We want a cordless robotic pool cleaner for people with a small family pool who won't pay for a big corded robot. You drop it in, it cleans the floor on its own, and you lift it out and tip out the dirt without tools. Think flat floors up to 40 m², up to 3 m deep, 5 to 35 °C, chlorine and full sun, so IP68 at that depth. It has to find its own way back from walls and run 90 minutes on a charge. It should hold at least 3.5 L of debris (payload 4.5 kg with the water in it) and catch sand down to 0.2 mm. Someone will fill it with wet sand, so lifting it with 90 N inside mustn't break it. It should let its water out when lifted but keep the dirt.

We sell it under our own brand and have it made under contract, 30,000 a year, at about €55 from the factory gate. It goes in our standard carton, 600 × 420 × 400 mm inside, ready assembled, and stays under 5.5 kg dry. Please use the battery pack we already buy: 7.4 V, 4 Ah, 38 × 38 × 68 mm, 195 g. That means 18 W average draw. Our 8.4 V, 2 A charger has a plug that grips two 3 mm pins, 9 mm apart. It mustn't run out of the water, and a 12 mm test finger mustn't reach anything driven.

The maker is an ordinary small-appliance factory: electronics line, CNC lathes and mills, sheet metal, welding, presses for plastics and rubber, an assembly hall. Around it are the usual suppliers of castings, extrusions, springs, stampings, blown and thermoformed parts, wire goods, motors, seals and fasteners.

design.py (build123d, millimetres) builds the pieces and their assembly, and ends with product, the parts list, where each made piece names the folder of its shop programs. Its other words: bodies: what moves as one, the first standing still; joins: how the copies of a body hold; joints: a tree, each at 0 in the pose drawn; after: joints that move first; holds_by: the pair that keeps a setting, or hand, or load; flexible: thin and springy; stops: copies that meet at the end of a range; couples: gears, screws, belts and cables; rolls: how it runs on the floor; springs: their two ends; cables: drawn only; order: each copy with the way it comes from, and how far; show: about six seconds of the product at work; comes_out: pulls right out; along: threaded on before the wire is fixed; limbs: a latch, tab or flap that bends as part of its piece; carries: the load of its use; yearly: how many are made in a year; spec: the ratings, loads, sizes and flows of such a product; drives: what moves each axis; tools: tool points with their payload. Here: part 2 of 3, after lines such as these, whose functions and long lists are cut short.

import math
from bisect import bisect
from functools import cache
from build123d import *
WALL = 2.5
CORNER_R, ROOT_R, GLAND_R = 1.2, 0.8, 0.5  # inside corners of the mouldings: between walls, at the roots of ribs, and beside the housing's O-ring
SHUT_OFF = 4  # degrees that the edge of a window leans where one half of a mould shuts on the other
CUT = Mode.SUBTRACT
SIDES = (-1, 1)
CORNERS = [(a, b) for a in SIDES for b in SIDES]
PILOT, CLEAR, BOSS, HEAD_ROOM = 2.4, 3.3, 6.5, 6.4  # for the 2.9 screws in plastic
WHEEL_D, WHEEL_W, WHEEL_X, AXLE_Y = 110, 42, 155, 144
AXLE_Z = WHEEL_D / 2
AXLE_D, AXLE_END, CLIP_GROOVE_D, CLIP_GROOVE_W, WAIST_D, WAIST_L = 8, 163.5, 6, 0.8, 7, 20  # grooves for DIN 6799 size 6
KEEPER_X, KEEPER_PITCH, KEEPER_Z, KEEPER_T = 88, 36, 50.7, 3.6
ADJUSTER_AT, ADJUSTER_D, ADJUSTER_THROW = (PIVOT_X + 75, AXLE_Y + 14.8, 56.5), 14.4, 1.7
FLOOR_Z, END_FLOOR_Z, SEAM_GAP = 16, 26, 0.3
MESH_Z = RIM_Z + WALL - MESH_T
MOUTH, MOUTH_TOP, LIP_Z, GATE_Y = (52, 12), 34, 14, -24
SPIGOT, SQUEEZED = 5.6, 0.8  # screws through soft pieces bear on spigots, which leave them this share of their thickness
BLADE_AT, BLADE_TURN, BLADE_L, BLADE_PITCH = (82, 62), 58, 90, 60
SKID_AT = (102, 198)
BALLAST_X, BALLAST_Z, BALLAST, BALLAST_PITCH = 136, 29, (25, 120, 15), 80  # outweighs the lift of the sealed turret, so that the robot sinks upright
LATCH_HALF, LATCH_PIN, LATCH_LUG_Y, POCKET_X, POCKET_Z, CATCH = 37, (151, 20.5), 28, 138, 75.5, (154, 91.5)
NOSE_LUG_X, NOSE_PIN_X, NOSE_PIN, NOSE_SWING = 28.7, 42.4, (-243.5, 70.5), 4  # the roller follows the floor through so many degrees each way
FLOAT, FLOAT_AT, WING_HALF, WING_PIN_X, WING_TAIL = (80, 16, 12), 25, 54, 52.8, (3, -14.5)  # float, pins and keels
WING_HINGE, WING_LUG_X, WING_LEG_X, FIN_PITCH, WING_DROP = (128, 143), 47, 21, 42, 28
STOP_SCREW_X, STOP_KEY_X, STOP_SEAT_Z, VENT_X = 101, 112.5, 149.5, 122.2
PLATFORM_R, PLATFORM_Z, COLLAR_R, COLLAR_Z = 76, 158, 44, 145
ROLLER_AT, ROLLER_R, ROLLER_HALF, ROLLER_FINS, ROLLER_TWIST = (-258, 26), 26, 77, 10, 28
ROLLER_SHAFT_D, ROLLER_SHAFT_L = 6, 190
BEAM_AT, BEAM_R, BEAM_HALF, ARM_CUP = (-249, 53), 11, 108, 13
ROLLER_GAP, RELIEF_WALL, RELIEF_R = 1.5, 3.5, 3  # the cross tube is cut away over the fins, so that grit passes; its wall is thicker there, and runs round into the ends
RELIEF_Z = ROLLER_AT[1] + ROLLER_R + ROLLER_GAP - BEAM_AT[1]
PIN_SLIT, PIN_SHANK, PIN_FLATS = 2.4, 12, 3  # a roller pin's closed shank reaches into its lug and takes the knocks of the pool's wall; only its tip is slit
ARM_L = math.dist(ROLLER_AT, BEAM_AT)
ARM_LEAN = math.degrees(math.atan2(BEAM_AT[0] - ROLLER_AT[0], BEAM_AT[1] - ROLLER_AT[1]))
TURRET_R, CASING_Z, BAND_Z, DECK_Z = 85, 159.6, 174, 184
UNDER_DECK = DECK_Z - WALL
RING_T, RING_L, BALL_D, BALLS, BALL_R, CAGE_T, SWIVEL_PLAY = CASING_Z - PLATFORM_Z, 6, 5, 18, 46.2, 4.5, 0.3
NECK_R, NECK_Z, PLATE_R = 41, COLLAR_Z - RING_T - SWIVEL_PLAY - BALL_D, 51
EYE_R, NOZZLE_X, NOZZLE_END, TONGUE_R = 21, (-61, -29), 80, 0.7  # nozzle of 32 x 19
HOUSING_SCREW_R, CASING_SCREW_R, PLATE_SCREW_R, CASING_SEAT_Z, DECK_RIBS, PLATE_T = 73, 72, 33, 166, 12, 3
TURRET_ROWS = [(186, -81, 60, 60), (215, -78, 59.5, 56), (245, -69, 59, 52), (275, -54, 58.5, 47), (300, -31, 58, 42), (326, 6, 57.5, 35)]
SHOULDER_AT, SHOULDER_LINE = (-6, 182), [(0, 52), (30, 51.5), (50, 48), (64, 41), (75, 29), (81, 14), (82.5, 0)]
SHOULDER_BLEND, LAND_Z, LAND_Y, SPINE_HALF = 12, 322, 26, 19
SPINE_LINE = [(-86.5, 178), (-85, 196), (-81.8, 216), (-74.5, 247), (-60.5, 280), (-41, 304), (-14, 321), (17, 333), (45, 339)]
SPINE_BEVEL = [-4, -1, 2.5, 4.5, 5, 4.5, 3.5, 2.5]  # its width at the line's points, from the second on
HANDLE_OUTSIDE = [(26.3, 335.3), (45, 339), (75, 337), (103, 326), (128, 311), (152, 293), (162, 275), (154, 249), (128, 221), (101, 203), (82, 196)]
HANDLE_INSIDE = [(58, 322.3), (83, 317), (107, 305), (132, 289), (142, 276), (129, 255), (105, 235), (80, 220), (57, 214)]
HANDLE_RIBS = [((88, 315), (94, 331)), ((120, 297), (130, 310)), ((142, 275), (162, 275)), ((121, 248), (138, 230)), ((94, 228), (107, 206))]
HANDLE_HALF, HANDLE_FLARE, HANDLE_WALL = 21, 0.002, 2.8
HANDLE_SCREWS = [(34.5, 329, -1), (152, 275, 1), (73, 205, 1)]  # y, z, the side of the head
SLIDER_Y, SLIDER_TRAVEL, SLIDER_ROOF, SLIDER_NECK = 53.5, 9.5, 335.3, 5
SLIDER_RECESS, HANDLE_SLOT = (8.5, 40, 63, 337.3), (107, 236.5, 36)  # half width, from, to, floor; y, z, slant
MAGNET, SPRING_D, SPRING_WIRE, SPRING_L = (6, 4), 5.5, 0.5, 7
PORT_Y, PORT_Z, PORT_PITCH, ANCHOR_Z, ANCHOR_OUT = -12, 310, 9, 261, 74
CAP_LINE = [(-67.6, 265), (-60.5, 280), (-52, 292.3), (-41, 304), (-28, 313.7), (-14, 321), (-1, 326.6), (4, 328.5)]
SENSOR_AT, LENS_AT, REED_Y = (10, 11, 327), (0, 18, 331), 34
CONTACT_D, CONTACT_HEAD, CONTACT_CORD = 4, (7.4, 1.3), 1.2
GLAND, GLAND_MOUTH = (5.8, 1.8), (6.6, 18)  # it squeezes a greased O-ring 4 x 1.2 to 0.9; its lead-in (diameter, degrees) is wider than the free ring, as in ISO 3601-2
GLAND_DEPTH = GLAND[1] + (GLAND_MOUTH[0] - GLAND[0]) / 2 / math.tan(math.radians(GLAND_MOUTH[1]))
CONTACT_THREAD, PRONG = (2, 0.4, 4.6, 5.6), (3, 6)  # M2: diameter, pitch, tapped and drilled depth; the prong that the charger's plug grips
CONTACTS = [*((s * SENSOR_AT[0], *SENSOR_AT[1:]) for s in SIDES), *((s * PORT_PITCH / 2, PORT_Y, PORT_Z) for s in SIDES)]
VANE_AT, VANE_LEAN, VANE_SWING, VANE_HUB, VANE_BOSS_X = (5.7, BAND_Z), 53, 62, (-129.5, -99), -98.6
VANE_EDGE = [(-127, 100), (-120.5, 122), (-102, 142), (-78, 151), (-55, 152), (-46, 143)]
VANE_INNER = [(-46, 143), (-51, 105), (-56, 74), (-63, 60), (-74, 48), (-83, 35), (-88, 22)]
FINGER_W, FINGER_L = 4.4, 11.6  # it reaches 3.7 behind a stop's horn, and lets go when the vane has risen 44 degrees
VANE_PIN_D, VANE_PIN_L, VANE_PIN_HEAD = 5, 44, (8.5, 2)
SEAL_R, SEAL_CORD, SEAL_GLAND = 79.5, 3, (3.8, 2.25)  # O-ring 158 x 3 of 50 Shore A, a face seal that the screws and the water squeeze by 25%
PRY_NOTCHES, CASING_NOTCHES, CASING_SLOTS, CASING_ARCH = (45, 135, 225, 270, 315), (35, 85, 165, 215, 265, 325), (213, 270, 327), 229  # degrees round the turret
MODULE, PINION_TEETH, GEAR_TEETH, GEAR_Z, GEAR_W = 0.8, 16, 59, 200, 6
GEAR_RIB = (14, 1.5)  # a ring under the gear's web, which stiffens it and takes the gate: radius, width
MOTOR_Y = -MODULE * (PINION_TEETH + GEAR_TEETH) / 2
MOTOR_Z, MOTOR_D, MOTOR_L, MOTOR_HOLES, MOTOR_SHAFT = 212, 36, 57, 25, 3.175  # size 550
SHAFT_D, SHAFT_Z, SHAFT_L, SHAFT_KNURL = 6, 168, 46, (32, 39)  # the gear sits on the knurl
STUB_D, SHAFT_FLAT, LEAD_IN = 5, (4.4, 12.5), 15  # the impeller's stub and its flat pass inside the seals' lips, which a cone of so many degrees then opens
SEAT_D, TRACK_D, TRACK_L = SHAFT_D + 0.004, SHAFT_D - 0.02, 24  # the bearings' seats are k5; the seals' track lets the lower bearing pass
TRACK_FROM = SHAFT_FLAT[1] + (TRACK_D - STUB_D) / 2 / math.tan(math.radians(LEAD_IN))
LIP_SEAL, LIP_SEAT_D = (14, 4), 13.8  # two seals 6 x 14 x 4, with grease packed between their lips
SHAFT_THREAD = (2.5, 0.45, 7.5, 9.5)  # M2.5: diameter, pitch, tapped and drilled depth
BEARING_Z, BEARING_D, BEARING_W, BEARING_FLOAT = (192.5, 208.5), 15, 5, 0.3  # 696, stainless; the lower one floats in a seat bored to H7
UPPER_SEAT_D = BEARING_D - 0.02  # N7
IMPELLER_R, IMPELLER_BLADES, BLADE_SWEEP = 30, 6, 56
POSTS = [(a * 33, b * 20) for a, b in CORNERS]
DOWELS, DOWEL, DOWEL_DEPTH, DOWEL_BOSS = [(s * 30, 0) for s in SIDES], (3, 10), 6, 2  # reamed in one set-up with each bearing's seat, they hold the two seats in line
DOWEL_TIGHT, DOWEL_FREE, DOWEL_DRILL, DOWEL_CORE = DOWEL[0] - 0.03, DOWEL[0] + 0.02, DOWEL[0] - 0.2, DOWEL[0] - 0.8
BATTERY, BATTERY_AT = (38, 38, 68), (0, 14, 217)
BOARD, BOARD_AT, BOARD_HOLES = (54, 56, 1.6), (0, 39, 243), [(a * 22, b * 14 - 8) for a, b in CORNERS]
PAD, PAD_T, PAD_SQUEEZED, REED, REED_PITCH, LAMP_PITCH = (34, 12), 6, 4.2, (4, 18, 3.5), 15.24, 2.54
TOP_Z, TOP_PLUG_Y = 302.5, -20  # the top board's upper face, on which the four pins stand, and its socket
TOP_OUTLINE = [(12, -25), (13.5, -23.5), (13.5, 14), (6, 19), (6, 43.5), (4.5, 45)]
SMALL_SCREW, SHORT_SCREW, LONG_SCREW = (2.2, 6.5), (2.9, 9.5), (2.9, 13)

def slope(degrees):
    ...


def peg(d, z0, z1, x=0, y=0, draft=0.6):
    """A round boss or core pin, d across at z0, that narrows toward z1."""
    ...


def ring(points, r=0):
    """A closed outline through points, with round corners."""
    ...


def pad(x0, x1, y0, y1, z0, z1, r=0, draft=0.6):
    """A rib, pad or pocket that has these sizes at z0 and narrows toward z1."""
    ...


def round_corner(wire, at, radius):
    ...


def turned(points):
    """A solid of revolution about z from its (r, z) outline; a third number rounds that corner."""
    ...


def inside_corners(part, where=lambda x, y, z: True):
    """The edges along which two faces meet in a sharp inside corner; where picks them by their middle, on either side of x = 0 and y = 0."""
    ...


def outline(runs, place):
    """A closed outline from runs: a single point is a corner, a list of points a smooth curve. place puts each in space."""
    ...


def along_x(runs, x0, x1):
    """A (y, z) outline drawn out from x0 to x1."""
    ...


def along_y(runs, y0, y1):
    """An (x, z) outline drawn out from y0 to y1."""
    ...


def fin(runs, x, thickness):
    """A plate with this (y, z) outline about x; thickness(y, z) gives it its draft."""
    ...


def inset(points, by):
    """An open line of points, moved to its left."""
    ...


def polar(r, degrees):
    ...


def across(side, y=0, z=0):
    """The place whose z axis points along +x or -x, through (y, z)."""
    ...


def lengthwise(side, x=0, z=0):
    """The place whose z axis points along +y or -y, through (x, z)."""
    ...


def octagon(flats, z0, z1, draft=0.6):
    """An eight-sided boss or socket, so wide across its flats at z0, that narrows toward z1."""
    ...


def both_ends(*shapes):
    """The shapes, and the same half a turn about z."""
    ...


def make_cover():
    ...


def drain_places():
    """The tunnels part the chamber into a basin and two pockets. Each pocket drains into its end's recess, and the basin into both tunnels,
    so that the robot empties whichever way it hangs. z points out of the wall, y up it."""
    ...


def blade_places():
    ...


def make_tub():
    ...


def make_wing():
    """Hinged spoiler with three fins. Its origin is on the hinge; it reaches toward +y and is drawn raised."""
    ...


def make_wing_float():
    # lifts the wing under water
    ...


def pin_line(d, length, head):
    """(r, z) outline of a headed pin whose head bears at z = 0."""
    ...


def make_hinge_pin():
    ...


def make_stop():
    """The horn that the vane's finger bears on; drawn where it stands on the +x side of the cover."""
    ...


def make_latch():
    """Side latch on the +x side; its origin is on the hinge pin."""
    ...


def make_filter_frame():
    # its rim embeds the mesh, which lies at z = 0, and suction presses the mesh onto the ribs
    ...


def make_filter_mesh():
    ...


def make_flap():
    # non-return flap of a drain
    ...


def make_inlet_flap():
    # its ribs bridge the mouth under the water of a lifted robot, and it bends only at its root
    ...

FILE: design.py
@cache
def make_axle_keeper():
    # closes an axle's seat from below
    with BuildPart() as keeper:
        with BuildSketch():
            SlotCenterToCenter(KEEPER_PITCH, 11, rotation=90)
            with GridLocations(0, KEEPER_PITCH, 1, 2):
                Circle(CLEAR / 2, mode=CUT)
        extrude(amount=KEEPER_T)
    return keeper.part


@cache
def make_adjuster():
    # cam behind the rear axle's long arm, which drag lays against it going ahead; it sets the swing from 1.4 to 4 degrees, in eighths of a turn
    with BuildPart() as cam:
        add(peg(ADJUSTER_D, 2, -5, 0, ADJUSTER_THROW))
        add(peg(ADJUSTER_D - 4, -5.1, -WALL, 0, ADJUSTER_THROW), mode=CUT)
        add(pad(-1.1, 1.1, 5, 8.3, -2, -11))
        add([octagon(7.3, 0, 2.1, -0.6), peg(CLEAR, 1, -3, draft=0)], mode=CUT)
    return cam.part


# ---------------------------------------------------------------- roller

@cache
def make_roller():
    """Twisted soft fins on a hub, moulded on the shaft; its axis is z."""
    hub, step = 9, 360 / ROLLER_FINS
    def star(z):
        turn = ROLLER_TWIST * z / (2 * ROLLER_HALF)
        corners = [(hub, -8), (ROLLER_R, -1.7), (ROLLER_R, 1.7), (hub, 8)]
        return ring([(*polar(r, turn + k * step + a), z) for k in range(ROLLER_FINS) for r, a in corners])
    with BuildPart() as roller:
        add(Solid.make_loft([star(ROLLER_HALF * k / 2) for k in range(-2, 3)]))
        for s in SIDES:
            add(turned([(12, s * (ROLLER_HALF + 0.5)), (28, s * (ROLLER_HALF - 4)), (28, s * (ROLLER_HALF + 0.5))]), mode=CUT)
        add(peg(ROLLER_SHAFT_D, -90, 90, draft=0), mode=CUT)
    return roller.part


@cache
def make_roller_shaft():
    with BuildPart() as shaft:
        Cylinder(ROLLER_SHAFT_D / 2, ROLLER_SHAFT_L)
    return shaft.part


@cache
def make_roller_beam():
    """Cross tube with the bracket that hangs on two pins at the nose; its origin is on the tube's axis."""
    (y, z), inner, shell, end = BEAM_AT, BEAM_R - WALL, BEAM_R - RELIEF_WALL, ROLLER_HALF + 2
    py, pz = NOSE_PIN[0] - y, NOSE_PIN[1] - z
    back = lengthwise(-1)
    with BuildPart() as beam:
        add(across(1) * peg(2 * BEAM_R, -BEAM_HALF, BEAM_HALF, draft=0))
        add([back * pad(-34, 34, 5, 88.7 - z, 0, end_y, 3, draft) for end_y, draft in ((-10.3, 0.6), (1.5, 6))])
        for s in SIDES:
            add(across(s, py, pz) * peg(10.2, 32, NOSE_PIN_X - 0.4))
            add(fin([(5, -9.3), (19.5, -9), (19.5, -5), (9, 4.5)], s * 86, lambda a, _: 2.9 - a * 0.02))  # heel that takes a knock to the tub
        add(back * pad(-31.4, 31.4, 0, 86.05 - z, -0.9, -12, 1, -0.6), mode=CUT)
        add(Solid.make_loft([outline([(12, -12), (-12, -12), (-12, RELIEF_Z + 0.2), [(-shell, RELIEF_Z), *(polar(shell, a) for a in (150, 120, 92))], (12, shell + 0.3)], lambda a, b: (s * (end + a * 0.02), a, b)) for s in SIDES], True), mode=CUT)
        fillet(inside_corners(beam.part, lambda x, y, z: abs(x - end) < 0.5), RELIEF_R)
        add([back * pad(s * 8, s * 29, 25, 34, 0.3, 3, 1, -3) for s in SIDES], mode=CUT)
        add(across(1, py, pz) * peg(6.5, -45, 45, draft=0), mode=CUT)
        for s in SIDES:
            add(across(s) * (peg(2 * inner, BEAM_HALF, end + WALL) - peg(BOSS, end, BEAM_HALF - ARM_CUP)), mode=CUT)
            add(Rot(-ARM_LEAN, 0, 0) * across(s) * pad(-1.1, 1.1, inner - 1.3, inner + 0.5, end + 1, BEAM_HALF - 1))  # key for the arm
            add(across(s) * peg(PILOT, BEAM_HALF - ARM_CUP, end + 2), mode=CUT)
    return beam.part


@cache
def make_roller_arm():
    """Its z points outward from the beam's end, and the roller's axis lies toward -y."""
    reach = BEAM_HALF - ROLLER_HALF - 1
    with BuildPart() as arm:
        add(pad(-BEAM_R - 0.5, BEAM_R + 0.5, -ARM_L - BEAM_R - 0.5, BEAM_R + 0.5, 0, 8, BEAM_R + 0.4, 2))
        add(pad(-8.8, 8.8, -ARM_L - 8.8, 8.8, WALL, 9, 8.7, -2), mode=CUT)
        with Locations((0, -ARM_L)):
            add(turned([(0, 1), (10.9, 1), (10.6, 8 - reach), (9.4, 8 - reach), (9.3, 3 - reach), (8, 3 - reach), (7.9, -reach), (0, -reach)]))
            add(peg(16.4, WALL + 1, 10.5 - reach, draft=1) - peg(10.6, 10 - reach, -10), mode=CUT)
            add(peg(ROLLER_SHAFT_D + 0.6, -reach, -12.5), mode=CUT)
        add(peg(2 * (BEAM_R - WALL) - 0.2, 0.5, -ARM_CUP))
        add(peg(10.6, WALL + 1, WALL - ARM_CUP), mode=CUT)
        add(pad(-1.1, 1.1, 7.1, 10, 0, -ARM_CUP - 1, 0, -0.6), mode=CUT)
        add(peg(CLEAR, -ARM_CUP - 1, 0, draft=0), mode=CUT)
    return arm.part


@cache
def make_roller_pin():
    """Orange snap pin through the bracket and a lug of the nose; its head bears at z = 0."""
    grip, root = NOSE_PIN_X - NOSE_LUG_X + 2.3, -PIN_SHANK - PIN_SLIT / 2
    with BuildPart() as pin:
        add(turned([(0, 2 - PIN_SHANK), (1, 2 - PIN_SHANK), (1.5, 3.6), (5, 3.4), (6.5, 2.2), (6.5, 0), (3.1, 0), (3.1, 4.8 - grip), (2.5, 4.5 - grip), (2.5, -grip), (3.05, -grip - 0.05), (3.05, -grip - 0.8), (2, -grip - 3), (0, -grip - 3)]))
        add([lengthwise(1, 0, root) * peg(PIN_SLIT, -4, 4, draft=0), pad(-PIN_SLIT / 2, PIN_SLIT / 2, -4, 4, root, -grip - 4, 0, 0)], mode=CUT)
        add([pad(-4, 4, s * PIN_FLATS / 2, s * 4, root, -grip - 4, 0, 0) for s in SIDES], mode=CUT)  # flats, so that the barb passes the lug's hole with its legs pinched
        with PolarLocations(0, 4, 45):
            add(pad(2.6, 7, -0.8, 0.8, 2.2, 4, 0, -3), mode=CUT)
    return pin.part


# ---------------------------------------------------------------- turret; its shells are drawn at their height on its axis

def turret_body(wall=0):
    """The loft between the skirt and the handle, with its two facets."""
    def section(z, front, rear, half):
        front, rear, half = front + wall * (1 + max(z - 220, 0) / 160), rear - wall, half - wall * 1.04
        points = [(0, 0), (0.42, 0.07), (0.8, 0.29), (1, 0.62), (0.86, 0.9), (0.45, 0.99), (0, 1)]
        right = [Vector(a * half, front + b * (rear - front), z) for a, b in points]
        left = [Vector(-p.X, p.Y, z) for p in right[-2:0:-1]]
        return Wire([Edge.make_spline(right + left, periodic=True, parameters=list(range(2 * len(points) - 1)))])
    with BuildPart() as body:
        add(Solid.make_loft([section(*row) for row in TURRET_ROWS]))
        split(bisect_by=Plane.XY.offset(LAND_Z - wall), keep=Keep.BOTTOM)
        for s in SIDES:
            split(bisect_by=Plane((s * 47.5, 22, 268), z_dir=(s * 0.89, -0.12, 0.43)).offset(-wall), keep=Keep.BOTTOM)
    return body.part


def spine_bevel(side, wall):
    """What the bevel takes off one edge of the band; it runs out to a point above the shoulders."""
    def section(k, width):
        corner = SPINE_HALF - 1 - width - wall * math.sqrt(2)
        return ring([(side * x, *inset(SPINE_LINE, corner - out)[k]) for x, out in ((8, 8), (26, 26), (26, 8))])
    return Solid.make_loft([section(k, width) for k, width in enumerate(SPINE_BEVEL, 1)])


def spine(wall=0):
    """The crowned band up the turret's front, or the room in it."""
    def section(x, drop):
        line = inset(SPINE_LINE, -wall - drop)
        return outline([line, (45, 250), (10, 178)], lambda y, z: (x, y, z))
    wide = SPINE_HALF + 1.5
    with BuildPart() as band:
        add(Solid.make_loft([section(x, 2.2 * (x / SPINE_HALF) ** 2) for x in (-wide - 2, 0, wide + 2)]))
        add(pad(wall - wide, wide - wall, -100, LAND_Y - wall + 1.5, 186.5 if wall else DECK_Z, 345), mode=Mode.INTERSECT)
        if not wall:
            fillet(band.edges().sort_by(SortBy.LENGTH)[-2:], 1.5)
        add([spine_bevel(s, wall) for s in SIDES], mode=CUT)
    return band.part


def tower(wall=0):
    """The tower with the bulges on both its sides blended in, or the room in it."""
    half = inset(SHOULDER_LINE, -wall)
    half[0], half[-1] = (0, half[0][1]), (half[-1][0], 0)
    line = [(-x, r) for x, r in half[:0:-1]] + half
    y, z = SHOULDER_AT
    with BuildPart() as body:
        add(Solid.revolve(Face(outline([line], lambda x, r: (x, y, z - r))), 360, Axis((0, y, z), (1, 0, 0))) + turret_body(wall))
        split(bisect_by=Plane.XY.offset(190.5 if wall else 192.5), keep=Keep.TOP)
        fillet([e for e in body.edges() if 200 < e.bounding_box().max.Z < 240 and abs(e.center().X) > 30], SHOULDER_BLEND + wall)
    return body.part


HOUSING_SCREWS = [polar(HOUSING_SCREW_R, a) for a in range(0, 360, 60)]
CASING_SCREWS = [polar(CASING_SCREW_R, a) for a in (90, 210, 330)]
PLATE_SCREWS = [polar(PLATE_SCREW_R, a) for a in range(30, 360, 60)]


def port_prism(out, z0, z1, draft):
    """A prism on the charging port's outline, out further outside at z0. Round in front and square behind, it takes the plug one way only."""
    def rim(z, e):
        wire = ring([(a * (10 + e), PORT_Y + b * (6 + e), z) for a, b in ((-1, -1), (1, -1), (1, 1), (-1, 1))])
        wire = wire.fillet_2d(5.5 + e, wire.vertices().group_by(Axis.Y)[0])
        return wire.fillet_2d(max(1.5 + e, 0.5), wire.vertices().group_by(Axis.Y)[-1])
    return Solid.make_loft([rim(z0, out), rim(z1, out - abs(z1 - z0) * slope(draft))], True)


def pry_notches():
    return [pad(TURRET_R - 2.5, TURRET_R + 4, -2.5, 2.5, DECK_Z - 1, DECK_Z + 1.6, 0, 2).rotate(Axis.Z, a) for a in PRY_NOTCHES]


@cache
def make_housing():
    lip, land, bore = SEAL_R + SEAL_GLAND[0], DECK_Z + SEAL_GLAND[1], SEAL_R + 0.4
    with BuildPart() as room:
        add(turned([(0, DECK_Z - 1), (lip + 0.1, DECK_Z - 1), (lip, land, GLAND_R), (bore + 0.3, land), (bore, land + 0.5), (bore - 0.1, 191.8, CORNER_R), (58, 195.5), (0, 195.5)]))
        add([tower(WALL), spine(WALL) & peg(2 * SEAL_R, 180, 345)])
        with Locations(HOUSING_SCREWS):
            add(turned([(0, DECK_Z), (4.2, DECK_Z), (4.4, 191), (5.7, 194.5), (6.3, 245), (0, 245)]), mode=CUT)
        add(both_ends(pad(HOUSING_SCREW_R, TURRET_R, -5.2, 5.2, 194.3, 225, 0, -0.6)), mode=CUT)
        add(pad(-1.2, 1.2, SEAL_R - 3, TURRET_R, land + 0.6, 196, 0, -1), mode=CUT)  # key that clocks the housing
        add(port_prism(WALL, PORT_Z - WALL, 335, -1), mode=CUT)
        add([peg(10.4, z - 7, 340, x, y, -0.6) for x, y, z in CONTACTS[:2]] + [pad(-9, 9, PORT_Y - 4.5, PORT_Y + 4.5, PORT_Z - 7, PORT_Z, 4.4, -0.6)], mode=CUT)
        add(pad(-4.5, 4.5, LENS_AT[1] - 4.5, LAND_Y + 4, LENS_AT[2] - 5, 340, 4.4, -0.6), mode=CUT)
        add([pad(s * (REED[0] / 2 + 0.3), s * (REED[0] / 2 + 1.6), REED_Y - 6, REED_Y + 6, LAND_Z - WALL - REED[2], LAND_Z, 0, -3) for s in SIDES], mode=CUT)  # cradle of the reed switch
        top = BATTERY_AT[2] + BATTERY[2] + PAD_SQUEEZED
        for s in SIDES:  # ribs that hold the battery down
            add([pad(s * 12, s * 45, LAND_Y + 3, LAND_Y + 4.6, top, 330, 0, -0.5), pad(s * 12, s * 13.6, LAND_Y - 6, LAND_Y + 4.6, top, 340, 0, -0.5)], mode=CUT)
    with BuildPart() as housing:
        add(turned([(0, DECK_Z), (TURRET_R, DECK_Z), (TURRET_R - 0.6, 191), (TURRET_R - 2.5, 193.8), (58, 198), (0, 198)]))
        add([tower(), spine(), *(lengthwise(-1, 0, ANCHOR_Z) * peg(d, ANCHOR_OUT - 7.2, ANCHOR_OUT + out, draft=2) for d, out in ((7.2, 0), (5, 1.2)))])
        add(room.part, mode=CUT)
        fillet(inside_corners(housing.part, lambda x, y, z: top < z + 1 < LAND_Z - 1 and y > LAND_Y - 6 and (x > REED[0] + 1 or y > BOARD_AT[1] + 10)), ROOT_R)  # under the land, and along the battery's ribs
        add(both_ends(pad(HOUSING_SCREW_R, TURRET_R + 2, -3, 3, 196.4, 225, 0, -0.6)), mode=CUT)  # the wells in the shoulders open outward
        add([peg(1.6, 194.7, 197, s * 51, -52.5, 0) for s in SIDES], mode=CUT)
        with Locations(HOUSING_SCREWS):
            add(peg(8.4, 196.4, 245, draft=-0.6), mode=CUT)
            add(turned([(0, 194), (2.7, 194), (2.4, 199.5), (1.4, 201), (0, 201.4)]))
            add(peg(PILOT, DECK_Z, 198), mode=CUT)
        add(pry_notches(), mode=CUT)
        add(turned([(lip - 1.2, land - 1), (lip - 0.05, land - 1), (lip - 0.35, 202), (lip - 1, 202)]) & pad(-17.5, 17.5, -TURRET_R, 0, DECK_Z, 203), mode=CUT)  # cores out the spine's foot, outside the seal
        add(port_prism(0, PORT_Z, 335, -1), mode=CUT)
        with Locations(CONTACTS):
            r, mouth = GLAND[0] / 2, GLAND_MOUTH[0] / 2
            add([peg(CONTACT_D - 0.08, 0, -8, draft=0), turned([(0, 0), (mouth, 0), (r, GLAND[1] - GLAND_DEPTH, 1), (r, -GLAND_DEPTH), (0, -GLAND_DEPTH)])], mode=CUT)
        add([peg(CONTACT_HEAD[0] + 0.3, z, 345, x, y, -1) for x, y, z in CONTACTS[:2]], mode=CUT)
        add([peg(7.1, LENS_AT[2], 345, *LENS_AT[:2], -1), peg(3.5, LENS_AT[2] + 1, LENS_AT[2] - 6, *LENS_AT[:2], 0)], mode=CUT)
        add(lengthwise(-1, 0, ANCHOR_Z) * peg(1.7, ANCHOR_OUT + 1.2, ANCHOR_OUT - 5.4), mode=CUT)
        (ay, az, _), _, (by, bz, _) = HANDLE_SCREWS  # lugs for the handle
        add(fin([(ay - 4.9, LAND_Z - 1), (ay - 4.6, az + 2.2), (ay - 2.4, az + 3.9), (ay + 1, az + 4.6), (ay + 4.4, az + 4.6), (ay + 4.9, LAND_Z - 1)], 0, lambda _, z: 4.3 - (z - LAND_Z) * 0.02))
        add(fin([(58.5, 196.5), (58.5, bz + 4.6), (by + 4.4, bz + 4.6), (by + 5, 193.5), (by, 194.5)], 0, lambda _, z: 4.3 - (z - 196) * 0.02))
        add([across(1, y, z) * peg(CLEAR, -3, 3, draft=0) for y, z in ((ay, az), (by, bz))], mode=CUT)
    return housing.part


def handle_band(steps, wall=0):
    """The handle's loop from x = 0 outward, wider toward the rear; steps give x and how far the outer and the inner face have drawn in."""
    def section(x, outer, inner):
        out, inn = inset(HANDLE_OUTSIDE, -outer - wall), inset(HANDLE_INSIDE, inner + wall)
        out[0] = (HANDLE_OUTSIDE[0][0] + outer * 0.25 + wall, out[0][1])
        if wall:  # the inner wall's upper end leans
            inn[0] = (HANDLE_INSIDE[0][0] + 0.6 - x * slope(SHUT_OFF), inn[0][1])
        floor = LAND_Z - 3 - 2 * wall
        return outline([out, (50, 190), (50, inn[-1][1] - 1), inn[::-1], (inn[0][0] - 1, floor), (out[0][0], floor)], lambda y, z: (x * (1 + HANDLE_FLARE * (y - LAND_Y)), y, z))
    return Solid.make_loft([section(*s) for s in steps], True)


def handle_windows():
    """The slider's slot and its recess, and the slot in the loop's inner face, by which the handle floods."""
    r, (half, y0, y1, floor), (y, z, slant) = SLIDER_NECK / 2 + 0.15, SLIDER_RECESS, HANDLE_SLOT
    return [pad(-r, r, SLIDER_Y - SLIDER_TRAVEL - r, SLIDER_Y + r, SLIDER_ROOF - 1, 342, r - 0.1, 0) + across(1) * pad(y0, y1, floor, 343, -1, half, 0, SHUT_OFF),
            across(1, y, z) * Rot(0, 0, slant) * pad(-8, 8, -5, 3, -1, 1.5)]


@cache
def handle_half(side):
    with BuildPart() as room:
        add(handle_band([(-1, 0, 0), (HANDLE_HALF - HANDLE_WALL, 1.7, 0.7)], HANDLE_WALL))
        fillet(room.faces().sort_by(Axis.X)[-1].edges(), HANDLE_WALL / 2)
        add(across(1) * pad(55, HANDLE_SCREWS[2][0] + 2.5, 185, 209, -1, HANDLE_HALF - HANDLE_WALL, 0, 15))  # ends the lower wall bluntly
        for y, z, head in HANDLE_SCREWS:
            add(across(1, y, z) * peg(9.4 if head == side else 5.8, 0 if y > 100 else 2.3, 30, draft=-0.6), mode=CUT)
        y, z, head = HANDLE_SCREWS[0]
        if head == side:  # web from the front boss to the wall
            add(across(1, y, z) * pad(-7, -2.5, -3, 7, 2.3, 30, 0, -0.6), mode=CUT)
        for (ay, az), (by, bz) in HANDLE_RIBS:
            add(across(1, (ay + by) / 2, (az + bz) / 2) * Rot(0, 0, math.degrees(math.atan2(bz - az, by - ay))) * pad(-17, 17, -1, 1, 0, 30, 0, -0.6), mode=CUT)
        add(across(1, SLIDER_Y - SLIDER_TRAVEL / 2) * pad(-11, 11, SLIDER_ROOF, 345, -2, 25, 0, -0.5), mode=CUT)
    with BuildPart() as half:
        add(handle_band([(0, 0, 0), (9, 0.45, 0.15), (16, 1.5, 0.4), (19.5, 3, 1.3), (HANDLE_HALF, 4.8, 2.8)]))
        add(room.part, mode=CUT)
        # roots of the ribs and of the lower boss; the middle boss leaves no room for the radius
        (middle, _, _), (lower, height, _) = HANDLE_SCREWS[1:]
        fillet(inside_corners(half.part, lambda x, y, z: y > lower - 6 and z > height - 6 and abs(y - middle) > 12), ROOT_R)
        add(across(1) * Solid.make_loft([outline([(0, 180), (0, LAND_Z + 0.2 + e), (58.3 + e, LAND_Z + 0.2 + e), (60.3 + e, 198.1 + e), (86, 193.7 + e), (86, 180)], lambda y, z: (y, z, x)) for x, e in ((-1, 0.3), (30, 0))], True), mode=CUT)
        add(across(1) * pad(56, HANDLE_SCREWS[2][0] + 5.4, 190, HANDLE_SCREWS[2][1] + 5, -1, 2.3, 0, 0), mode=CUT)
        for y, z, head in HANDLE_SCREWS:
            add([across(1, y, z) * hole for hole in ([peg(CLEAR + 0.1, 6, -1), peg(HEAD_ROOM, 5, 30, draft=-0.6)] if head == side else [peg(PILOT + 0.05, -1, 18)])], mode=CUT)
        add(handle_windows(), mode=CUT)
    return half.part


def make_handle_right():
    return handle_half(1)


def make_handle_left():
    with BuildPart() as left:
        add(mirror(handle_half(-1), Plane.YZ, mode=Mode.PRIVATE))
    return left.part


@cache
def make_slider():
    """Switch slider; the housing's land lies at z = 0. A spring in its tube presses the magnet on the land, which gives it friction."""
    top, neck, seat = SLIDER_ROOF - LAND_Z - 0.04, SLIDER_NECK / 2, MAGNET[1] + SPRING_L
    with BuildPart() as slider:
        add(turned([(3.2, 0.6), (4.2, 0.6), (4.2, top), (neck, top), (neck, top + 4.3), (7.5, top + 4.4), (7.3, top + 5.4), (3, top + 6.5), (0, top + 6.7),
                    (0, top + 3), (0.9, top + 3), (1, seat), (3.1, seat)]))
    return slider.part


@cache
def make_slider_spring():
    with BuildPart() as spring:
        add(turned([(SPRING_D / 2 - SPRING_WIRE, 0), (SPRING_D / 2, 0), (SPRING_D / 2, SPRING_L), (SPRING_D / 2 - SPRING_WIRE, SPRING_L)]))
    return spring.part


@cache
def make_port_cap():
    """Plug of the charging port on its two-strand tether."""
    line = CAP_LINE
    with BuildPart() as cap:
        add(along_x([inset(line[3:], 0.4), inset(line[3:], 3.4)[::-1]], -14, 14))
        add(pad(-13, 13, PORT_Y - 12, PORT_Y + 8.5, 300, 340, 6, 0) + pad(-3.5, 3.5, PORT_Y, PORT_Y + 14, 300, 340, 2, 0), mode=Mode.INTERSECT)  # with the tab that lifts it
        for s in SIDES:
            add(along_x([inset(line[:6], 0.6), inset(line[:6], 2.8)[::-1]], s * 1.6, s * 4.6))
        plug = port_prism(0.35, PORT_Z + 3, 335, -1) - port_prism(-2, PORT_Z + 2, 336, 1)
        add(plug & along_x([inset(line[3:], 2), (line[-1][0], 300)], -14, 14))
        with Locations(lengthwise(-1, 0, ANCHOR_Z)):
            add(turned([(r, ANCHOR_OUT + z) for r, z in ((3.75, -9), (8.3, -9), (8, 1.5), (6.5, 3), (3.4, 3), (3.3, 1.5), (2.35, 1.5), (2.35, 0), (3.55, 0))]))
            add(peg(7.5, ANCHOR_OUT - 9.1, ANCHOR_OUT, draft=1), mode=CUT)
        add(along_x([inset(SPINE_LINE[:6], 0.3), (-41, 178)], -9, 9), mode=CUT)
    return cap.part


def contact_line(z, prong=False):
    """(r, z) outline of a pin whose head lies at height z: a smooth shank, which passes its O-ring unharmed and stands on the top board."""
    line, r, top = pin_line(CONTACT_D, z - TOP_Z, CONTACT_HEAD), PRONG[0] / 2, CONTACT_HEAD[1] + PRONG[1]
    return line[:-1] + [(r, CONTACT_HEAD[1]), (r, top - 0.7), (r - 0.5, top), (0, top)] if prong else line


@cache
def make_contact(z, prong):
    d, pitch, tapped, drilled = CONTACT_THREAD
    core = (d - pitch) / 2
    with BuildPart() as pin:
        with BuildSketch(Plane.XZ):
            Polygon(*contact_line(z, prong), align=None)
        revolve(axis=Axis.Z)
        with Locations((0, 0, TOP_Z - z)):
            add(turned([(0, 0), (d / 2, 0), (d / 2, tapped), (core, tapped), (core, drilled), (0, drilled + 0.6 * core)]), mode=CUT)
    return pin.part


def make_water_sensor():
    return make_contact(SENSOR_AT[2], False)


def make_charging_pin():
    return make_contact(PORT_Z, True)


@cache
def make_lens():
    """Its stem leads the light up from the lamp on the top board."""
    stem = LENS_AT[2] - TOP_Z - 6
    with BuildPart() as lens:
        add(turned([(0, -stem), (1.5, -stem), (1.73, 0), (3.5, 0), (3.4, 1.6), (2, 2.3), (0, 2.5)]))
    return lens.part


def nozzle_notch():
    return pad(NOZZLE_X[0] - WALL - 1, NOZZLE_X[1] + WALL + 1, 40, 110, BAND_Z - 1, UNDER_DECK, 0, SHUT_OFF)

@cache
def make_turret_base():
    # the deck with its seats and posts
    y, z = VANE_AT
    bore, r, floor, mouth = SHAFT_D / 2 + 0.8, BEARING_D / 2, BEARING_Z[0] - BEARING_FLOAT, BEARING_Z[0] + BEARING_W
    with BuildPart() as base:
        add(turned([(bore, UNDER_DECK), (82.7, UNDER_DECK, CORNER_R), (82.9, BAND_Z), (TURRET_R + 0.3, BAND_Z), (TURRET_R + 0.1, DECK_Z), (SEAL_R, DECK_Z, GLAND_R), (SEAL_R - 0.05, 189), (SEAL_R - 0.6, 190), (77.9, 190), (77.8, DECK_Z),
                    (r + 2.5, DECK_Z), (r + 2.3, mouth), (r + 0.4, mouth), (r, mouth - 0.5), (r, floor), (LIP_SEAT_D / 2 + 0.2, floor), (LIP_SEAT_D / 2, floor - 0.5), (LIP_SEAT_D / 2, DECK_Z), (bore, DECK_Z)]))
        add(pad(-1.5, 1.5, SEAL_R - 3, SEAL_R + 1, DECK_Z + SEAL_GLAND[1] + 0.3, 191, 0, -6), mode=CUT)  # notch for the housing's key
        with PolarLocations(0, DECK_RIBS, 180 / DECK_RIBS):  # ribs against 3 m of water
            add(fin([(9, DECK_Z - 1), (78.3, DECK_Z - 1), (78.3, 189.7), (55, 195), (9, 195)], 0, lambda _, h: 2.1 - (h - DECK_Z) * 0.02))
        add(peg(8.4, DECK_Z - 1, GEAR_Z - 1.1, 0, MOTOR_Y) - peg(5, DECK_Z, GEAR_Z, 0, MOTOR_Y, -0.6))  # keeps the pinion on its shaft
        add([along_y([(-83, BAND_Z + 2.5), (-80, BAND_Z + 2.5), (-72, DECK_Z - 2), (-83, DECK_Z - 2)], at - 1, at + 1) & pad(-90, -70, at - 1, at + 1, DECK_Z - 2, BAND_Z) for at in (-6.5, 6.5, 14)])  # gussets behind the vane's boss
        add(pad(-SPINE_HALF - 1.5, SPINE_HALF + 1.5, -90, -75, BAND_Z - 1, DECK_Z + 1) & turned([(84, BAND_Z), (86.9, BAND_Z), (86.7, DECK_Z), (84, DECK_Z)]))  # foot of the spine
        add(pad(NOZZLE_X[0] - WALL, NOZZLE_X[1] + WALL, 50, NOZZLE_END, UNDER_DECK, DECK_Z, 0, 0))  # the nozzle's roof
        add(nozzle_notch(), mode=CUT)
        with Locations(HOUSING_SCREWS):
            add(peg(10, UNDER_DECK + 0.5, UNDER_DECK - 1, draft=0))
            add([peg(7.2, DECK_Z, DECK_Z - 1.15, draft=0), peg(CLEAR, DECK_Z, UNDER_DECK - 2, draft=0)], mode=CUT)
        with Locations(CASING_SCREWS):
            add(peg(BOSS + 0.3, UNDER_DECK + 1, CASING_SEAT_Z))
            add(peg(PILOT, CASING_SEAT_Z, UNDER_DECK - 2), mode=CUT)
        with Locations(POSTS):
            add([peg(8, DECK_Z - 1, MOTOR_Z - WALL), peg(5.4, MOTOR_Z - 3, MOTOR_Z - 0.2, draft=0)])
            add([peg(PILOT, MOTOR_Z, MOTOR_Z - 11), peg(3.8, UNDER_DECK, MOTOR_Z - 13.5)], mode=CUT)
        with Locations([(*at, MOTOR_Z - WALL) for at in DOWELS]):
            add(peg(8, UNDER_DECK + WALL - MOTOR_Z + 1.5, 0))
            add([peg(DOWEL_TIGHT, 0, -DOWEL_DEPTH, draft=0), peg(DOWEL_DRILL, 0, -DOWEL_DEPTH - 1.5, draft=0), peg(3.8, UNDER_DECK + WALL - MOTOR_Z, -DOWEL_DEPTH - 4.5)], mode=CUT)
        fillet(inside_corners(base.part, lambda x, y, z: r + 1 < math.hypot(x, y) < SEAL_R - 1 and DECK_Z <= round(z, 1) < 189.6), ROOT_R)  # roots of all that stands on the deck
        with Locations(across(-1, y, z)):
            add(turned([(0, 83.2), (9, 83.2), (8.9, 87), (7, 87.3), (6.8, -VANE_BOSS_X), (0, -VANE_BOSS_X)]))
            add(vane_stop())
            add(peg(VANE_PIN_D - 0.04, -VANE_BOSS_X + 4, 85.8, draft=0), mode=CUT)
    return base.part


def vane_stop():
    # sector on the vane's boss that ends its swing both ways
    first = 90 - VANE_LEAN + 180 + VANE_SWING
    with BuildPart() as sector:
        with BuildSketch(Plane.XY.offset(-VANE_BOSS_X - 0.5)):
            Circle(6.7)
            Circle(3.2, mode=CUT)
            Polygon((0, 0), *(polar(12, 180 - first - (180 - VANE_SWING) * k / 4) for k in range(4, -1, -1)), align=None, mode=Mode.INTERSECT)
        extrude(amount=3.4)
    return sector.part


def volute(out, z0, z1, draft):
    """The pump's spiral and its nozzle, out further outside at z0."""
    def rim(z, e):
        x0, x1 = NOZZLE_X
        spiral = [polar(33.5 + (-x0 - 33.5) * k / 11 + e, 150 - 30 * k) for k in range(12)]
        spiral[0] = (x1 + e, math.sqrt((33.5 + e) ** 2 - (x1 + e) ** 2))
        end = NOZZLE_END + (0 if out else 2)
        wire = outline([spiral if not out else [spiral[0], *spiral[2:]], (x0 - e, end), (x1 + e, end)], lambda x, y: (x, y, z))
        return wire if out else round_corner(round_corner(wire, (*spiral[0], z), TONGUE_R - e), (*spiral[-1], z), NECK_R)
    return Solid.make_loft([rim(z0, out), rim(z1, out - abs(z1 - z0) * slope(draft))], True)


def drain_notches():
    window = lambda half, high: pad(77.8, 84, -half, half, CASING_Z - 1, CASING_Z + high, 0, SHUT_OFF)
    arch = along_x([(-4.1, CASING_Z - 1), (4.1, CASING_Z - 1), [(3.7, CASING_Z + 3.5), (2.6, CASING_Z + 6), (0, CASING_Z + 7), (-2.6, CASING_Z + 6), (-3.7, CASING_Z + 3.5)]], 77, 85)
    return [(arch & window(6, 8)).rotate(Axis.Z, CASING_ARCH), *(window(2.1, 4.5).rotate(Axis.Z, a) for a in CASING_NOTCHES)]


@cache
def make_pump_casing():
    # the neck under it and the spiral in it
    floor = CASING_Z + WALL
    with BuildPart() as casing:
        add(turned([(EYE_R, CASING_Z), (NECK_R - 2.4, CASING_Z, ROOT_R), (NECK_R - 2.15, NECK_Z), (NECK_R - 0.7, NECK_Z), (NECK_R - 0.2, NECK_Z + 0.8), (NECK_R, CASING_Z, ROOT_R), (81.3, CASING_Z), (82.6, CASING_Z + 1), (82.4, BAND_Z + 2), (80.3, BAND_Z + 2), (80, floor), (EYE_R, floor)]))
        add(volute(WALL, CASING_Z, UNDER_DECK, 0.6) - peg(2 * EYE_R, 150, 170, draft=0))
        add(volute(0, floor, UNDER_DECK + 1, -0.6), mode=CUT)
        fillet(inside_corners(casing.part, lambda x, y, z: abs(z - floor) < 0.01), CORNER_R)
        add([pad(x - 0.95, x + 0.95, NOZZLE_END - 11, NOZZLE_END - 1, floor - 1, UNDER_DECK - 0.3, 0.9) for x in (sum(NOZZLE_X) / 2 + s * 5.6 for s in SIDES)])  # vanes that keep fingers out
        with Locations(CASING_SCREWS):
            add(peg(11, floor - 1, CASING_SEAT_Z))
            add([peg(HEAD_ROOM + 0.2, CASING_Z, CASING_SEAT_Z - WALL), peg(CLEAR, CASING_Z, CASING_SEAT_Z + 1, draft=0)], mode=CUT)
        with Locations(PLATE_SCREWS):
            add(peg(BOSS + 0.3, CASING_Z + 1, NECK_Z))
            add(peg(PILOT, NECK_Z, CASING_Z - 1), mode=CUT)
        fillet([edge for edge in inside_corners(casing.part, lambda x, y, z: round(z, 1) in (CASING_Z, floor)) if edge.length > 5], ROOT_R)
        add(drain_notches() + [pad(79, 84, -4, 4, BAND_Z - 2, BAND_Z + 3, 0, -2).rotate(Axis.Z, a) for a in CASING_SLOTS], mode=CUT)
    return casing.part


@cache
def make_bottom_plate():
    # keeps the turret in the cover's collar, and is the balls' track and the pump's funnel
    low = NECK_Z - PLATE_T
    with BuildPart() as plate:
        with BuildSketch(Plane.XZ):
            with BuildLine():
                Polyline((EYE_R, low + 8), (EYE_R - 0.15, CASING_Z), (EYE_R + 2, CASING_Z), (EYE_R + 2.4, low + 8))
                RadiusArc((EYE_R + 2.4, low + 8), (EYE_R + 7.4, NECK_Z), -5)
                Polyline((EYE_R + 7.4, NECK_Z), (PLATE_R, NECK_Z), (PLATE_R, low), (EYE_R + 8, low))
                RadiusArc((EYE_R + 8, low), (EYE_R, low + 8), 8)
            make_face()
        revolve(axis=Axis.Z)
        add([pad(x - 0.85, x + 0.85, -EYE_R - 1, EYE_R + 1, CASING_Z, CASING_Z - 5) & peg(2 * EYE_R + 1.5, low, CASING_Z, draft=0) for x in (-10.5, 0, 10.5)])  # bars that keep fingers out
        with Locations(PLATE_SCREWS):
            add(peg(CLEAR, low - 1, NECK_Z + 1, draft=0), mode=CUT)
    return plate.part


@cache
def make_smoothing_ring():
    # flanged wear bush of the swivel, one in each end of the collar, which slips out for changing; its flange bears at z = 0
    with BuildPart() as bush:
        add(turned([(NECK_R + 0.3, -RING_L), (COLLAR_R - 0.8, -RING_L), (COLLAR_R - 0.3, 0.8 - RING_L), (COLLAR_R - 0.24, 0, ROOT_R), (PLATE_R + 1, 0), (PLATE_R + 1, RING_T), (NECK_R + 1, RING_T), (NECK_R + 0.38, RING_T - 0.6)]))
    return bush.part


@cache
def make_ball_cage():
    # spaces the swivel's balls round the neck
    with BuildPart() as cage:
        add(peg(2 * PLATE_R - 1, 0, CAGE_T, draft=1))
        add(peg(2 * NECK_R + 0.6, 0, CAGE_T, draft=-1), mode=CUT)
        with PolarLocations(BALL_R, BALLS):
            add(peg(BALL_D + 0.3, 0, CAGE_T, draft=-1), mode=CUT)
    return cage.part


def vane_bow(z):
    return 6 * (max(z - 10, 0) / 142) ** 2 - 6 * max(z - 10, 0) / 142 * 0.6


@cache
def make_vane():
    """Drawn upright about its pin, the x axis; +y is its back. Laid back by the water, it turns its finger down behind a stop's horn."""
    x0, x1 = VANE_HUB
    stations = [0, 10, 40, 80, 120, 160]
    def finger(x, e):
        return outline([(0.4 + e, 0), (0.4 + e, -6.3), (0.6 + e, e - FINGER_L), (3 - e, e + 0.3 - FINGER_L), (6.2 - e, -2), (4, 0)], lambda y, z: (x, y, z))
    with BuildPart() as vane:
        add(along_x([[(vane_bow(z) - 1, z) for z in stations], [(vane_bow(z) + 1, z) for z in stations[::-1]]], -130, -40))
        add(along_y([(VANE_EDGE[0][0], 2), VANE_EDGE, VANE_INNER, (-88, 11), (x1 - 3.2, 11), (x1 - 3.2, 2)], -10, 10), mode=Mode.INTERSECT)
        add(across(1) * turned([(0, x0), (6.6, x0 + 0.1), (6.7, x0 + FINGER_W + 1), (6.7, x1 - 0.1), (0, x1)]))
        add(across(1) * along_y([(0, x1 + 1), (0, x1 - 3.2), (8, x1 - 3.4), (8, x1 + 1)], -8, 8), mode=CUT)
        add(Solid.make_loft([finger(x0 + 0.2, 0.06), finger(x0 + 0.2 + FINGER_W, 0)], True).rotate(Axis.X, VANE_LEAN))
        add(across(1) * peg(VANE_PIN_D + 0.4, x0 - 1, x1 + 1, draft=0), mode=CUT)
    return vane.part


@cache
def make_vane_pin():
    with BuildPart() as pin:
        with BuildSketch(Plane.XZ):
            Polygon(*pin_line(VANE_PIN_D, VANE_PIN_L, VANE_PIN_HEAD), align=None)
        revolve(axis=Axis.Z)
    return pin.part


# ---------------------------------------------------------------- pump drive and electrics

def tooth_ring(teeth, backlash=0.12):
    """Outline of an involute spur gear of 20 degrees, with a tooth on +x."""
    pitch = MODULE * teeth / 2
    base, tip, root = pitch * math.cos(math.radians(20)), pitch + MODULE, pitch - 1.25 * MODULE
    roll = lambda r: math.degrees(math.sqrt(max(r * r / base ** 2 - 1, 0)) - math.acos(min(base / r, 1)))
    half = lambda r: 90 / teeth - math.degrees(backlash / 2 / pitch) + roll(pitch) - roll(r)
    first = max(base, root)
    flank = [first + (tip - first) * k / 3 for k in range(4)]
    runs = []
    for k in range(teeth):
        at = 360 * k / teeth
        foot = lambda s: [polar(root, at + s * half(base))] * (root < base)
        runs += [*foot(-1), [polar(r, at - half(r)) for r in flank], [polar(r, at + half(r)) for r in flank[::-1]], *foot(1)]
    return Face(outline(runs, lambda x, y: (x, y, 0)))


@cache
def make_gear():
    """Its hub spaces the two bearings' inner rings."""
    low, high = BEARING_Z[0] + BEARING_W - GEAR_Z, BEARING_Z[1] - GEAR_Z
    with BuildPart() as gear:
        extrude(tooth_ring(GEAR_TEETH), GEAR_W, dir=(0, 0, 1))
        add([turned([(0, z), (20.4, z), (20.5, face), (0, face)]) for z, face in ((2, -0.1), (GEAR_W - 2, GEAR_W + 0.1))], mode=CUT)
        add([turned([(0, z), (5.2, z), (4.4, end), (0, end)]) for z, end in ((2.5, low), (GEAR_W - 2.5, high))])
        inner, outer = (GEAR_RIB[0] + s * GEAR_RIB[1] / 2 for s in SIDES)
        add(turned([(inner, low), (outer, low), (outer + 0.1, 2.5), (inner - 0.1, 2.5)]))
        fillet(inside_corners(gear.part, lambda x, y, z: math.hypot(x, y) < outer + 1), ROOT_R)
        add(peg(SHAFT_D - 0.08, low, high, draft=0), mode=CUT)
    return gear.part


def flatted(d, across_flat, z0, z1, draft=0):
    """A round with one flat, on its +x side."""
    return peg(d, z0, z1, draft=draft) & pad(-d, across_flat - d / 2, -d, d, z0, z1, 0, draft)


@cache
def make_pinion():
    with BuildPart() as pinion:
        extrude(tooth_ring(PINION_TEETH), GEAR_W + 1, dir=(0, 0, 1))
        add(flatted(MOTOR_SHAFT - 0.06, 2.75, -1, GEAR_W + 2), mode=CUT)
    return pinion.part


@cache
def make_pump_shaft():
    d, pitch, tapped, drilled = SHAFT_THREAD
    r, track, seat, core = STUB_D / 2, TRACK_D / 2, SEAT_D / 2, (d - pitch) / 2
    with BuildPart() as shaft:
        with BuildSketch(Plane.XZ):
            Polygon((0, 0), (r - 0.3, 0), (r, 0.3), (r, SHAFT_FLAT[1]), (track, TRACK_FROM), (track, TRACK_L), (seat, TRACK_L + 0.5), (seat, SHAFT_L - 0.3), (seat - 0.3, SHAFT_L), (0, SHAFT_L), align=None)
        revolve(axis=Axis.Z)
        add(pad(SHAFT_FLAT[0] - r, 5, -5, 5, -1, SHAFT_FLAT[1], 0, 0), mode=CUT)
        add(turned([(0, 0), (d / 2, 0), (d / 2, tapped), (core, tapped), (core, drilled), (0, drilled + 0.6 * core)]), mode=CUT)
    return shaft.part


@cache
def make_impeller():
    """Six swept-back blades with square tips under a shroud; it turns clockwise seen from above. The shaft's end seats at z = 0."""
    top, low = 12, CASING_Z + WALL + 1 - SHAFT_Z
    def blade(z, half):
        span = IMPELLER_R - 4 - (top - z) * slope(0.6)
        line = [polar(4 + span * k / 4, BLADE_SWEEP * (k / 4) ** 1.3) for k in range(5)]
        return outline([inset(line, half), inset(line, -half)[::-1]], lambda x, y: (x, y, z))
    with BuildPart() as impeller:
        add(peg(10.6, top - 1, -2))
        with PolarLocations(0, IMPELLER_BLADES):
            add(Solid.make_loft([blade(top - 1, 0.95), blade(low, 0.65)], True))
        add(peg(2 * IMPELLER_R + 4, top, top - 2, draft=0))
        add(turned([(0, -2), (5.5, -2), (17, low - 0.1), (0, low - 0.1)]), mode=CUT)
        fillet(inside_corners(impeller.part, lambda x, y, z: z > top - 3), ROOT_R)
        add([flatted(STUB_D + 0.04, SHAFT_FLAT[0] + 0.04, 0, top + 1, -0.55), peg(2.8, -3, 1, draft=0)], mode=CUT)
    return impeller.part


@cache
def make_carrier():
    """Holds the motor, the shaft's upper bearing, the battery and the board; the motor's face lies at z = 0."""
    seat, roof = BEARING_Z[1] - MOTOR_Z, BEARING_Z[1] + BEARING_W - MOTOR_Z
    x, y0, y1, shelf = BATTERY[0] / 2 + 0.3, BATTERY_AT[1] - BATTERY[1] / 2 - 0.3, BATTERY_AT[1] + BATTERY[1] / 2 + 0.3, BATTERY_AT[2] - MOTOR_Z
    with BuildPart() as carrier:
        with BuildSketch(Plane.XY.offset(-WALL)):
            Polygon((-20, -51), (20, -51), (39, -24), (39, 25), (26, BOARD_AT[1] - 0.4), (-26, BOARD_AT[1] - 0.4), (-39, 25), (-39, -24), align=None)
            with Locations((0, MOTOR_Y)):
                Circle(6.55, mode=CUT)
                with GridLocations(MOTOR_HOLES, 0, 2, 1):
                    Circle(1.7, mode=CUT)
            with Locations(POSTS):
                Circle(2.9, mode=CUT)
        extrude(amount=WALL)
        add([peg(BEARING_D + 5, -1, roof + 2), peg(BEARING_D + 4.6, -1, seat)])
        # the battery's cradle; its front wall rises above the motor and keeps the can's heat off the cells
        add(pad(-x - 2.7, x + 2.7, y0 - 2.7, y1 + 2.7, -1, MOTOR_L + 3, 2, 0.55) - pad(-x, x, y0, y1, -1, MOTOR_L + 4, 1, -0.55) - pad(-30, 30, y0 + 6, y1 + 5, 45, MOTOR_L + 4, 0, -1))
        add([peg(UPPER_SEAT_D, seat, roof, draft=0), peg(BEARING_D + 0.8, seat, seat + 0.5, draft=40), peg(BEARING_D - 2, 0, roof + 2, draft=0) & pad(-9, 9, y0 + 0.3, 9, roof - 1, shelf, 0, 0)], mode=CUT)
        add(pad(-38.6, -36.2, -13, 13, -1, 36))  # fence of the pocket that the harness's loop drops into
        with Locations(DOWELS):
            add(peg(7.6, -1, DOWEL_BOSS))
            add(peg(DOWEL_FREE, -WALL, DOWEL_BOSS, draft=0), mode=CUT)
        add([pad(s * 12.5, s * 14, y0 - 0.5, y1 + 0.5, -1, shelf) for s in SIDES])
        for s in SIDES:
            at = s * BOARD_HOLES[-1][0]
            add(pad(at - 2.3, at + 2.3, y1 - 3, BOARD_AT[1], -WALL, 43, 0, 0.5) - pad(-x, x, y0, y1, -1, 46, 1, -0.55))
        add([lengthwise(1, a, BOARD_AT[2] + b - MOTOR_Z) * peg(1.7, BOARD_AT[1] + 1, BOARD_AT[1] - 6.8, draft=0) for a, b in BOARD_HOLES], mode=CUT)
    return carrier.part


@cache
def make_board():
    with BuildPart() as board:
        with BuildSketch():
            RectangleRounded(BOARD[0], BOARD[1], 2)
            with Locations(BOARD_HOLES):
                Circle(1.35, mode=CUT)
        extrude(amount=BOARD[2])
    return board.part


@cache
def make_top_board():
    """Carries reed switch and lamp, and is screwed to the four pins, so that one plug joins the housing to the board."""
    with BuildPart() as board:
        with BuildSketch():
            Polygon(*TOP_OUTLINE, *((-x, y) for x, y in TOP_OUTLINE[::-1]), align=None)
            with Locations([at[:2] for at in CONTACTS]):
                Circle(1.1, mode=CUT)
            with Locations([(0, REED_Y + s * REED_PITCH / 2) for s in SIDES]):
                Circle(0.4, mode=CUT)
            with Locations([(s * LAMP_PITCH / 2, LENS_AT[1]) for s in SIDES]):
                Circle(0.45, mode=CUT)
        extrude(amount=BOARD[2])
    return board.part


@cache
def make_battery_pad():
    with BuildPart() as foam:
        with BuildSketch():
            RectangleRounded(*PAD, 2)
        extrude(amount=PAD_T)
    return foam.part


# ---------------------------------------------------------------- bought parts

@cache
def screw(d, length, tapping=True):
    """Pan head screw with a cross recess."""
    r, high, tip = (0.95 * d, 0.83 * d, 0.8 * d) if tapping else (d, 0.8 * d, 0.12 * d)
    with BuildPart() as bolt:
        add(turned([(0, -length), (d * (0.1 if tapping else 0.38), -length), (d / 2, tip - length), (d / 2, 0), (r, 0), (r, 0.55 * high), (0.62 * d, high), (0, high)]))
        with PolarLocations(0, 2, 0, 180):
            add(pad(-0.5 * d, 0.5 * d, -0.12 * d, 0.12 * d, high, 0.35 * high, 0, 0), mode=CUT)
    return bolt.part


@cache
def washer(bore, d, t):
    return turned([(bore / 2, 0), (d / 2, 0), (d / 2, t), (bore / 2, t)])


def o_ring(bore, cord):
    return Solid.make_torus((bore + cord) / 2, cord / 2)


@cache
def make_dowel():
    r, length = DOWEL[0] / 2, DOWEL[1]
    return turned([(0, 0), (r - 0.3, 0), (r, 0.3), (r, length - 0.3), (r - 0.3, length), (0, length)])


@cache
def make_clip():
    with BuildPart() as clip:
        add(washer(CLIP_GROOVE_D, 12, 0.7))
        add(pad(0, 7, -2.6, 2.6, -1, 1, 0, 0), mode=CUT)
    return clip.part


@cache
def make_motor_stator():
    with BuildPart() as can:
        add(turned([(1.65, -4), (6.5, -4), (6.5, 0), (MOTOR_D / 2 - 0.5, 0), (MOTOR_D / 2, 0.5), (MOTOR_D / 2, MOTOR_L), (6.5, MOTOR_L), (6.5, MOTOR_L + 4), (1.65, MOTOR_L + 4), (1.65, MOTOR_L - 3), (12, MOTOR_L - 3), (12, 6), (1.65, 6)]))
        with GridLocations(MOTOR_HOLES, 0, 2, 1):
            add(peg(3, 0, 5, draft=0), mode=CUT)
        with PolarLocations(0, 4, 45):
            add(pad(10, MOTOR_D, -4, 4, MOTOR_L - 18, MOTOR_L - 13, 0, 0), mode=CUT)  # outlets of its fan
        with GridLocations(28, 0, 2, 1):
            add(pad(-0.3, 0.3, -2, 2, MOTOR_L - 1, MOTOR_L + 6, 0, 0))
    return can.part


@cache
def make_motor_rotor():
    with BuildPart() as rotor:
        add([peg(MOTOR_SHAFT, -5, MOTOR_L + 4, draft=0), peg(23, 6.1, MOTOR_L - 3.1, draft=0), flatted(MOTOR_SHAFT, 2.8, -14, -4.9)])
    return rotor.part


@cache
def make_battery():
    with BuildPart() as pack:
        with BuildSketch():
            RectangleRounded(BATTERY[0], BATTERY[1], 9.3)
        extrude(amount=BATTERY[2])
    return pack.part


@cache
def make_lip_seal():
    r, rim, high = SHAFT_D / 2, LIP_SEAL[0] / 2, LIP_SEAL[1]
    with BuildPart() as seal:
        with BuildSketch(Plane.XZ):
            Polygon((r, 0.4), (r + 0.6, 0), (r + 0.9, 0), (r + 1.1, 2.4), (rim - 1.3, 2.4), (rim - 1.1, 0), (rim, 0), (rim, high), (r + 0.6, high), (r + 0.6, 1.8), (r, 1), align=None)
        revolve(axis=Axis.Z)
    return seal.part


@cache
def make_led():
    with BuildPart() as led:
        add(turned([(0, 0), (1.9, 0), (1.9, 1), (1.5, 1), (1.5, 3.7), (1, 4.8), (0, 5.2)]))
        with GridLocations(LAMP_PITCH, 0, 2, 1):
            add(pad(-0.25, 0.25, -0.25, 0.25, 0.5, -4, 0, 0))
    return led.part


@cache
def make_reed():
    with BuildPart() as reed:
        with BuildSketch():
            RectangleRounded(REED[0], REED[1], 0.5)
        extrude(amount=-REED[2])
        with GridLocations(0, REED_PITCH, 1, 2):
            add(peg(0.7, -1, TOP_Z - 3 - LAND_Z + WALL, draft=0))
    return reed.part


# ---------------------------------------------------------------- assembly

DOWN = Rot(180, 0, 0)
ENDS = [Rot(0, 0, 180), Rot(0, 0, 0)]
WHEELS = [across(a, b * AXLE_Y, AXLE_Z) * Pos(0, 0, WHEEL_X) for b in SIDES for a in SIDES]
WINGS = [end * Pos(0, *WING_HINGE) for end in ENDS]
LATCHES = [end * Pos(LATCH_PIN[0], 0, LATCH_PIN[1]) for end in ENDS]
KEEPERS = [Pos(a * KEEPER_X, b * AXLE_Y, KEEPER_Z) * DOWN for b in SIDES for a in SIDES]
SKIDS = [Pos(a * SKID_AT[0], b * SKID_AT[1], END_FLOOR_Z) for a, b in CORNERS]
BLADE_SEATS = [at * Pos(s * BLADE_PITCH / 2, 0, -SQUEEZED * WALL) * DOWN for at in blade_places() for s in SIDES]
BALLASTS = [Pos(s * BALLAST_X, 0, BALLAST_Z) for s in SIDES]
DRAINS = drain_places()
FLAPS = [Pos(0, 0, MOUTH_TOP), *(at * Pos(0, 0, 2) for at in DRAINS)]
ARMS = [Pos(0, *BEAM_AT) * Rot(-ARM_LEAN, 0, 0) * across(s) * Pos(0, 0, BEAM_HALF) for s in SIDES]
MOTOR = Pos(0, MOTOR_Y, MOTOR_Z)
ROTOR_TURN = Rot(0, 0, 90 + 180 / PINION_TEETH)
BOARD_PLACE = lengthwise(1, BOARD_AT[0], BOARD_AT[2]) * Pos(0, 0, BOARD_AT[1])

if __name__ == "__main__":
    short, long = screw(*SHORT_SCREW), screw(*LONG_SCREW)
    small_ring, ball = o_ring(4, 1.5), Solid.make_sphere(BALL_D / 2)
    assembly = Compound(children=[
        Location() * make_tub(),  # Tub-1
        Location() * make_cover(),  # Cover-1
        ENDS[0] * make_stop(),  # White stop-1
        ENDS[1] * make_stop(),  # Orange stop-1
        *[end * Pos(STOP_SCREW_X, 0, STOP_SEAT_Z + 2) * short for end in ENDS],  # Stop screw
        *[at * make_wing() for at in WINGS],  # Wing
        *[at * Pos(0, 0, 1.1) * Rot(6, 0, 0) * Pos(0, FLOAT_AT, -2.19 - FLOAT[2]) * make_wing_float() for at in WINGS],  # Wing float
        *[at * across(s) * Pos(0, 0, WING_PIN_X) * make_hinge_pin() for at in WINGS for s in SIDES],  # Wing pin
        *[at * make_latch() for at in LATCHES],  # Latch
        *[at * lengthwise(s) * Pos(0, 0, LATCH_HALF - 0.3) * make_hinge_pin() for at in LATCHES for s in SIDES],  # Latch pin
        Pos(0, 0, MESH_Z) * make_filter_frame(),  # Filter frame-1
        Pos(0, 0, MESH_Z) * make_filter_mesh(),  # Filter mesh-1
        FLAPS[0] * make_inlet_flap(),  # Inlet flap-1
        *[at * make_flap() for at in FLAPS[1:]],  # Drain flap
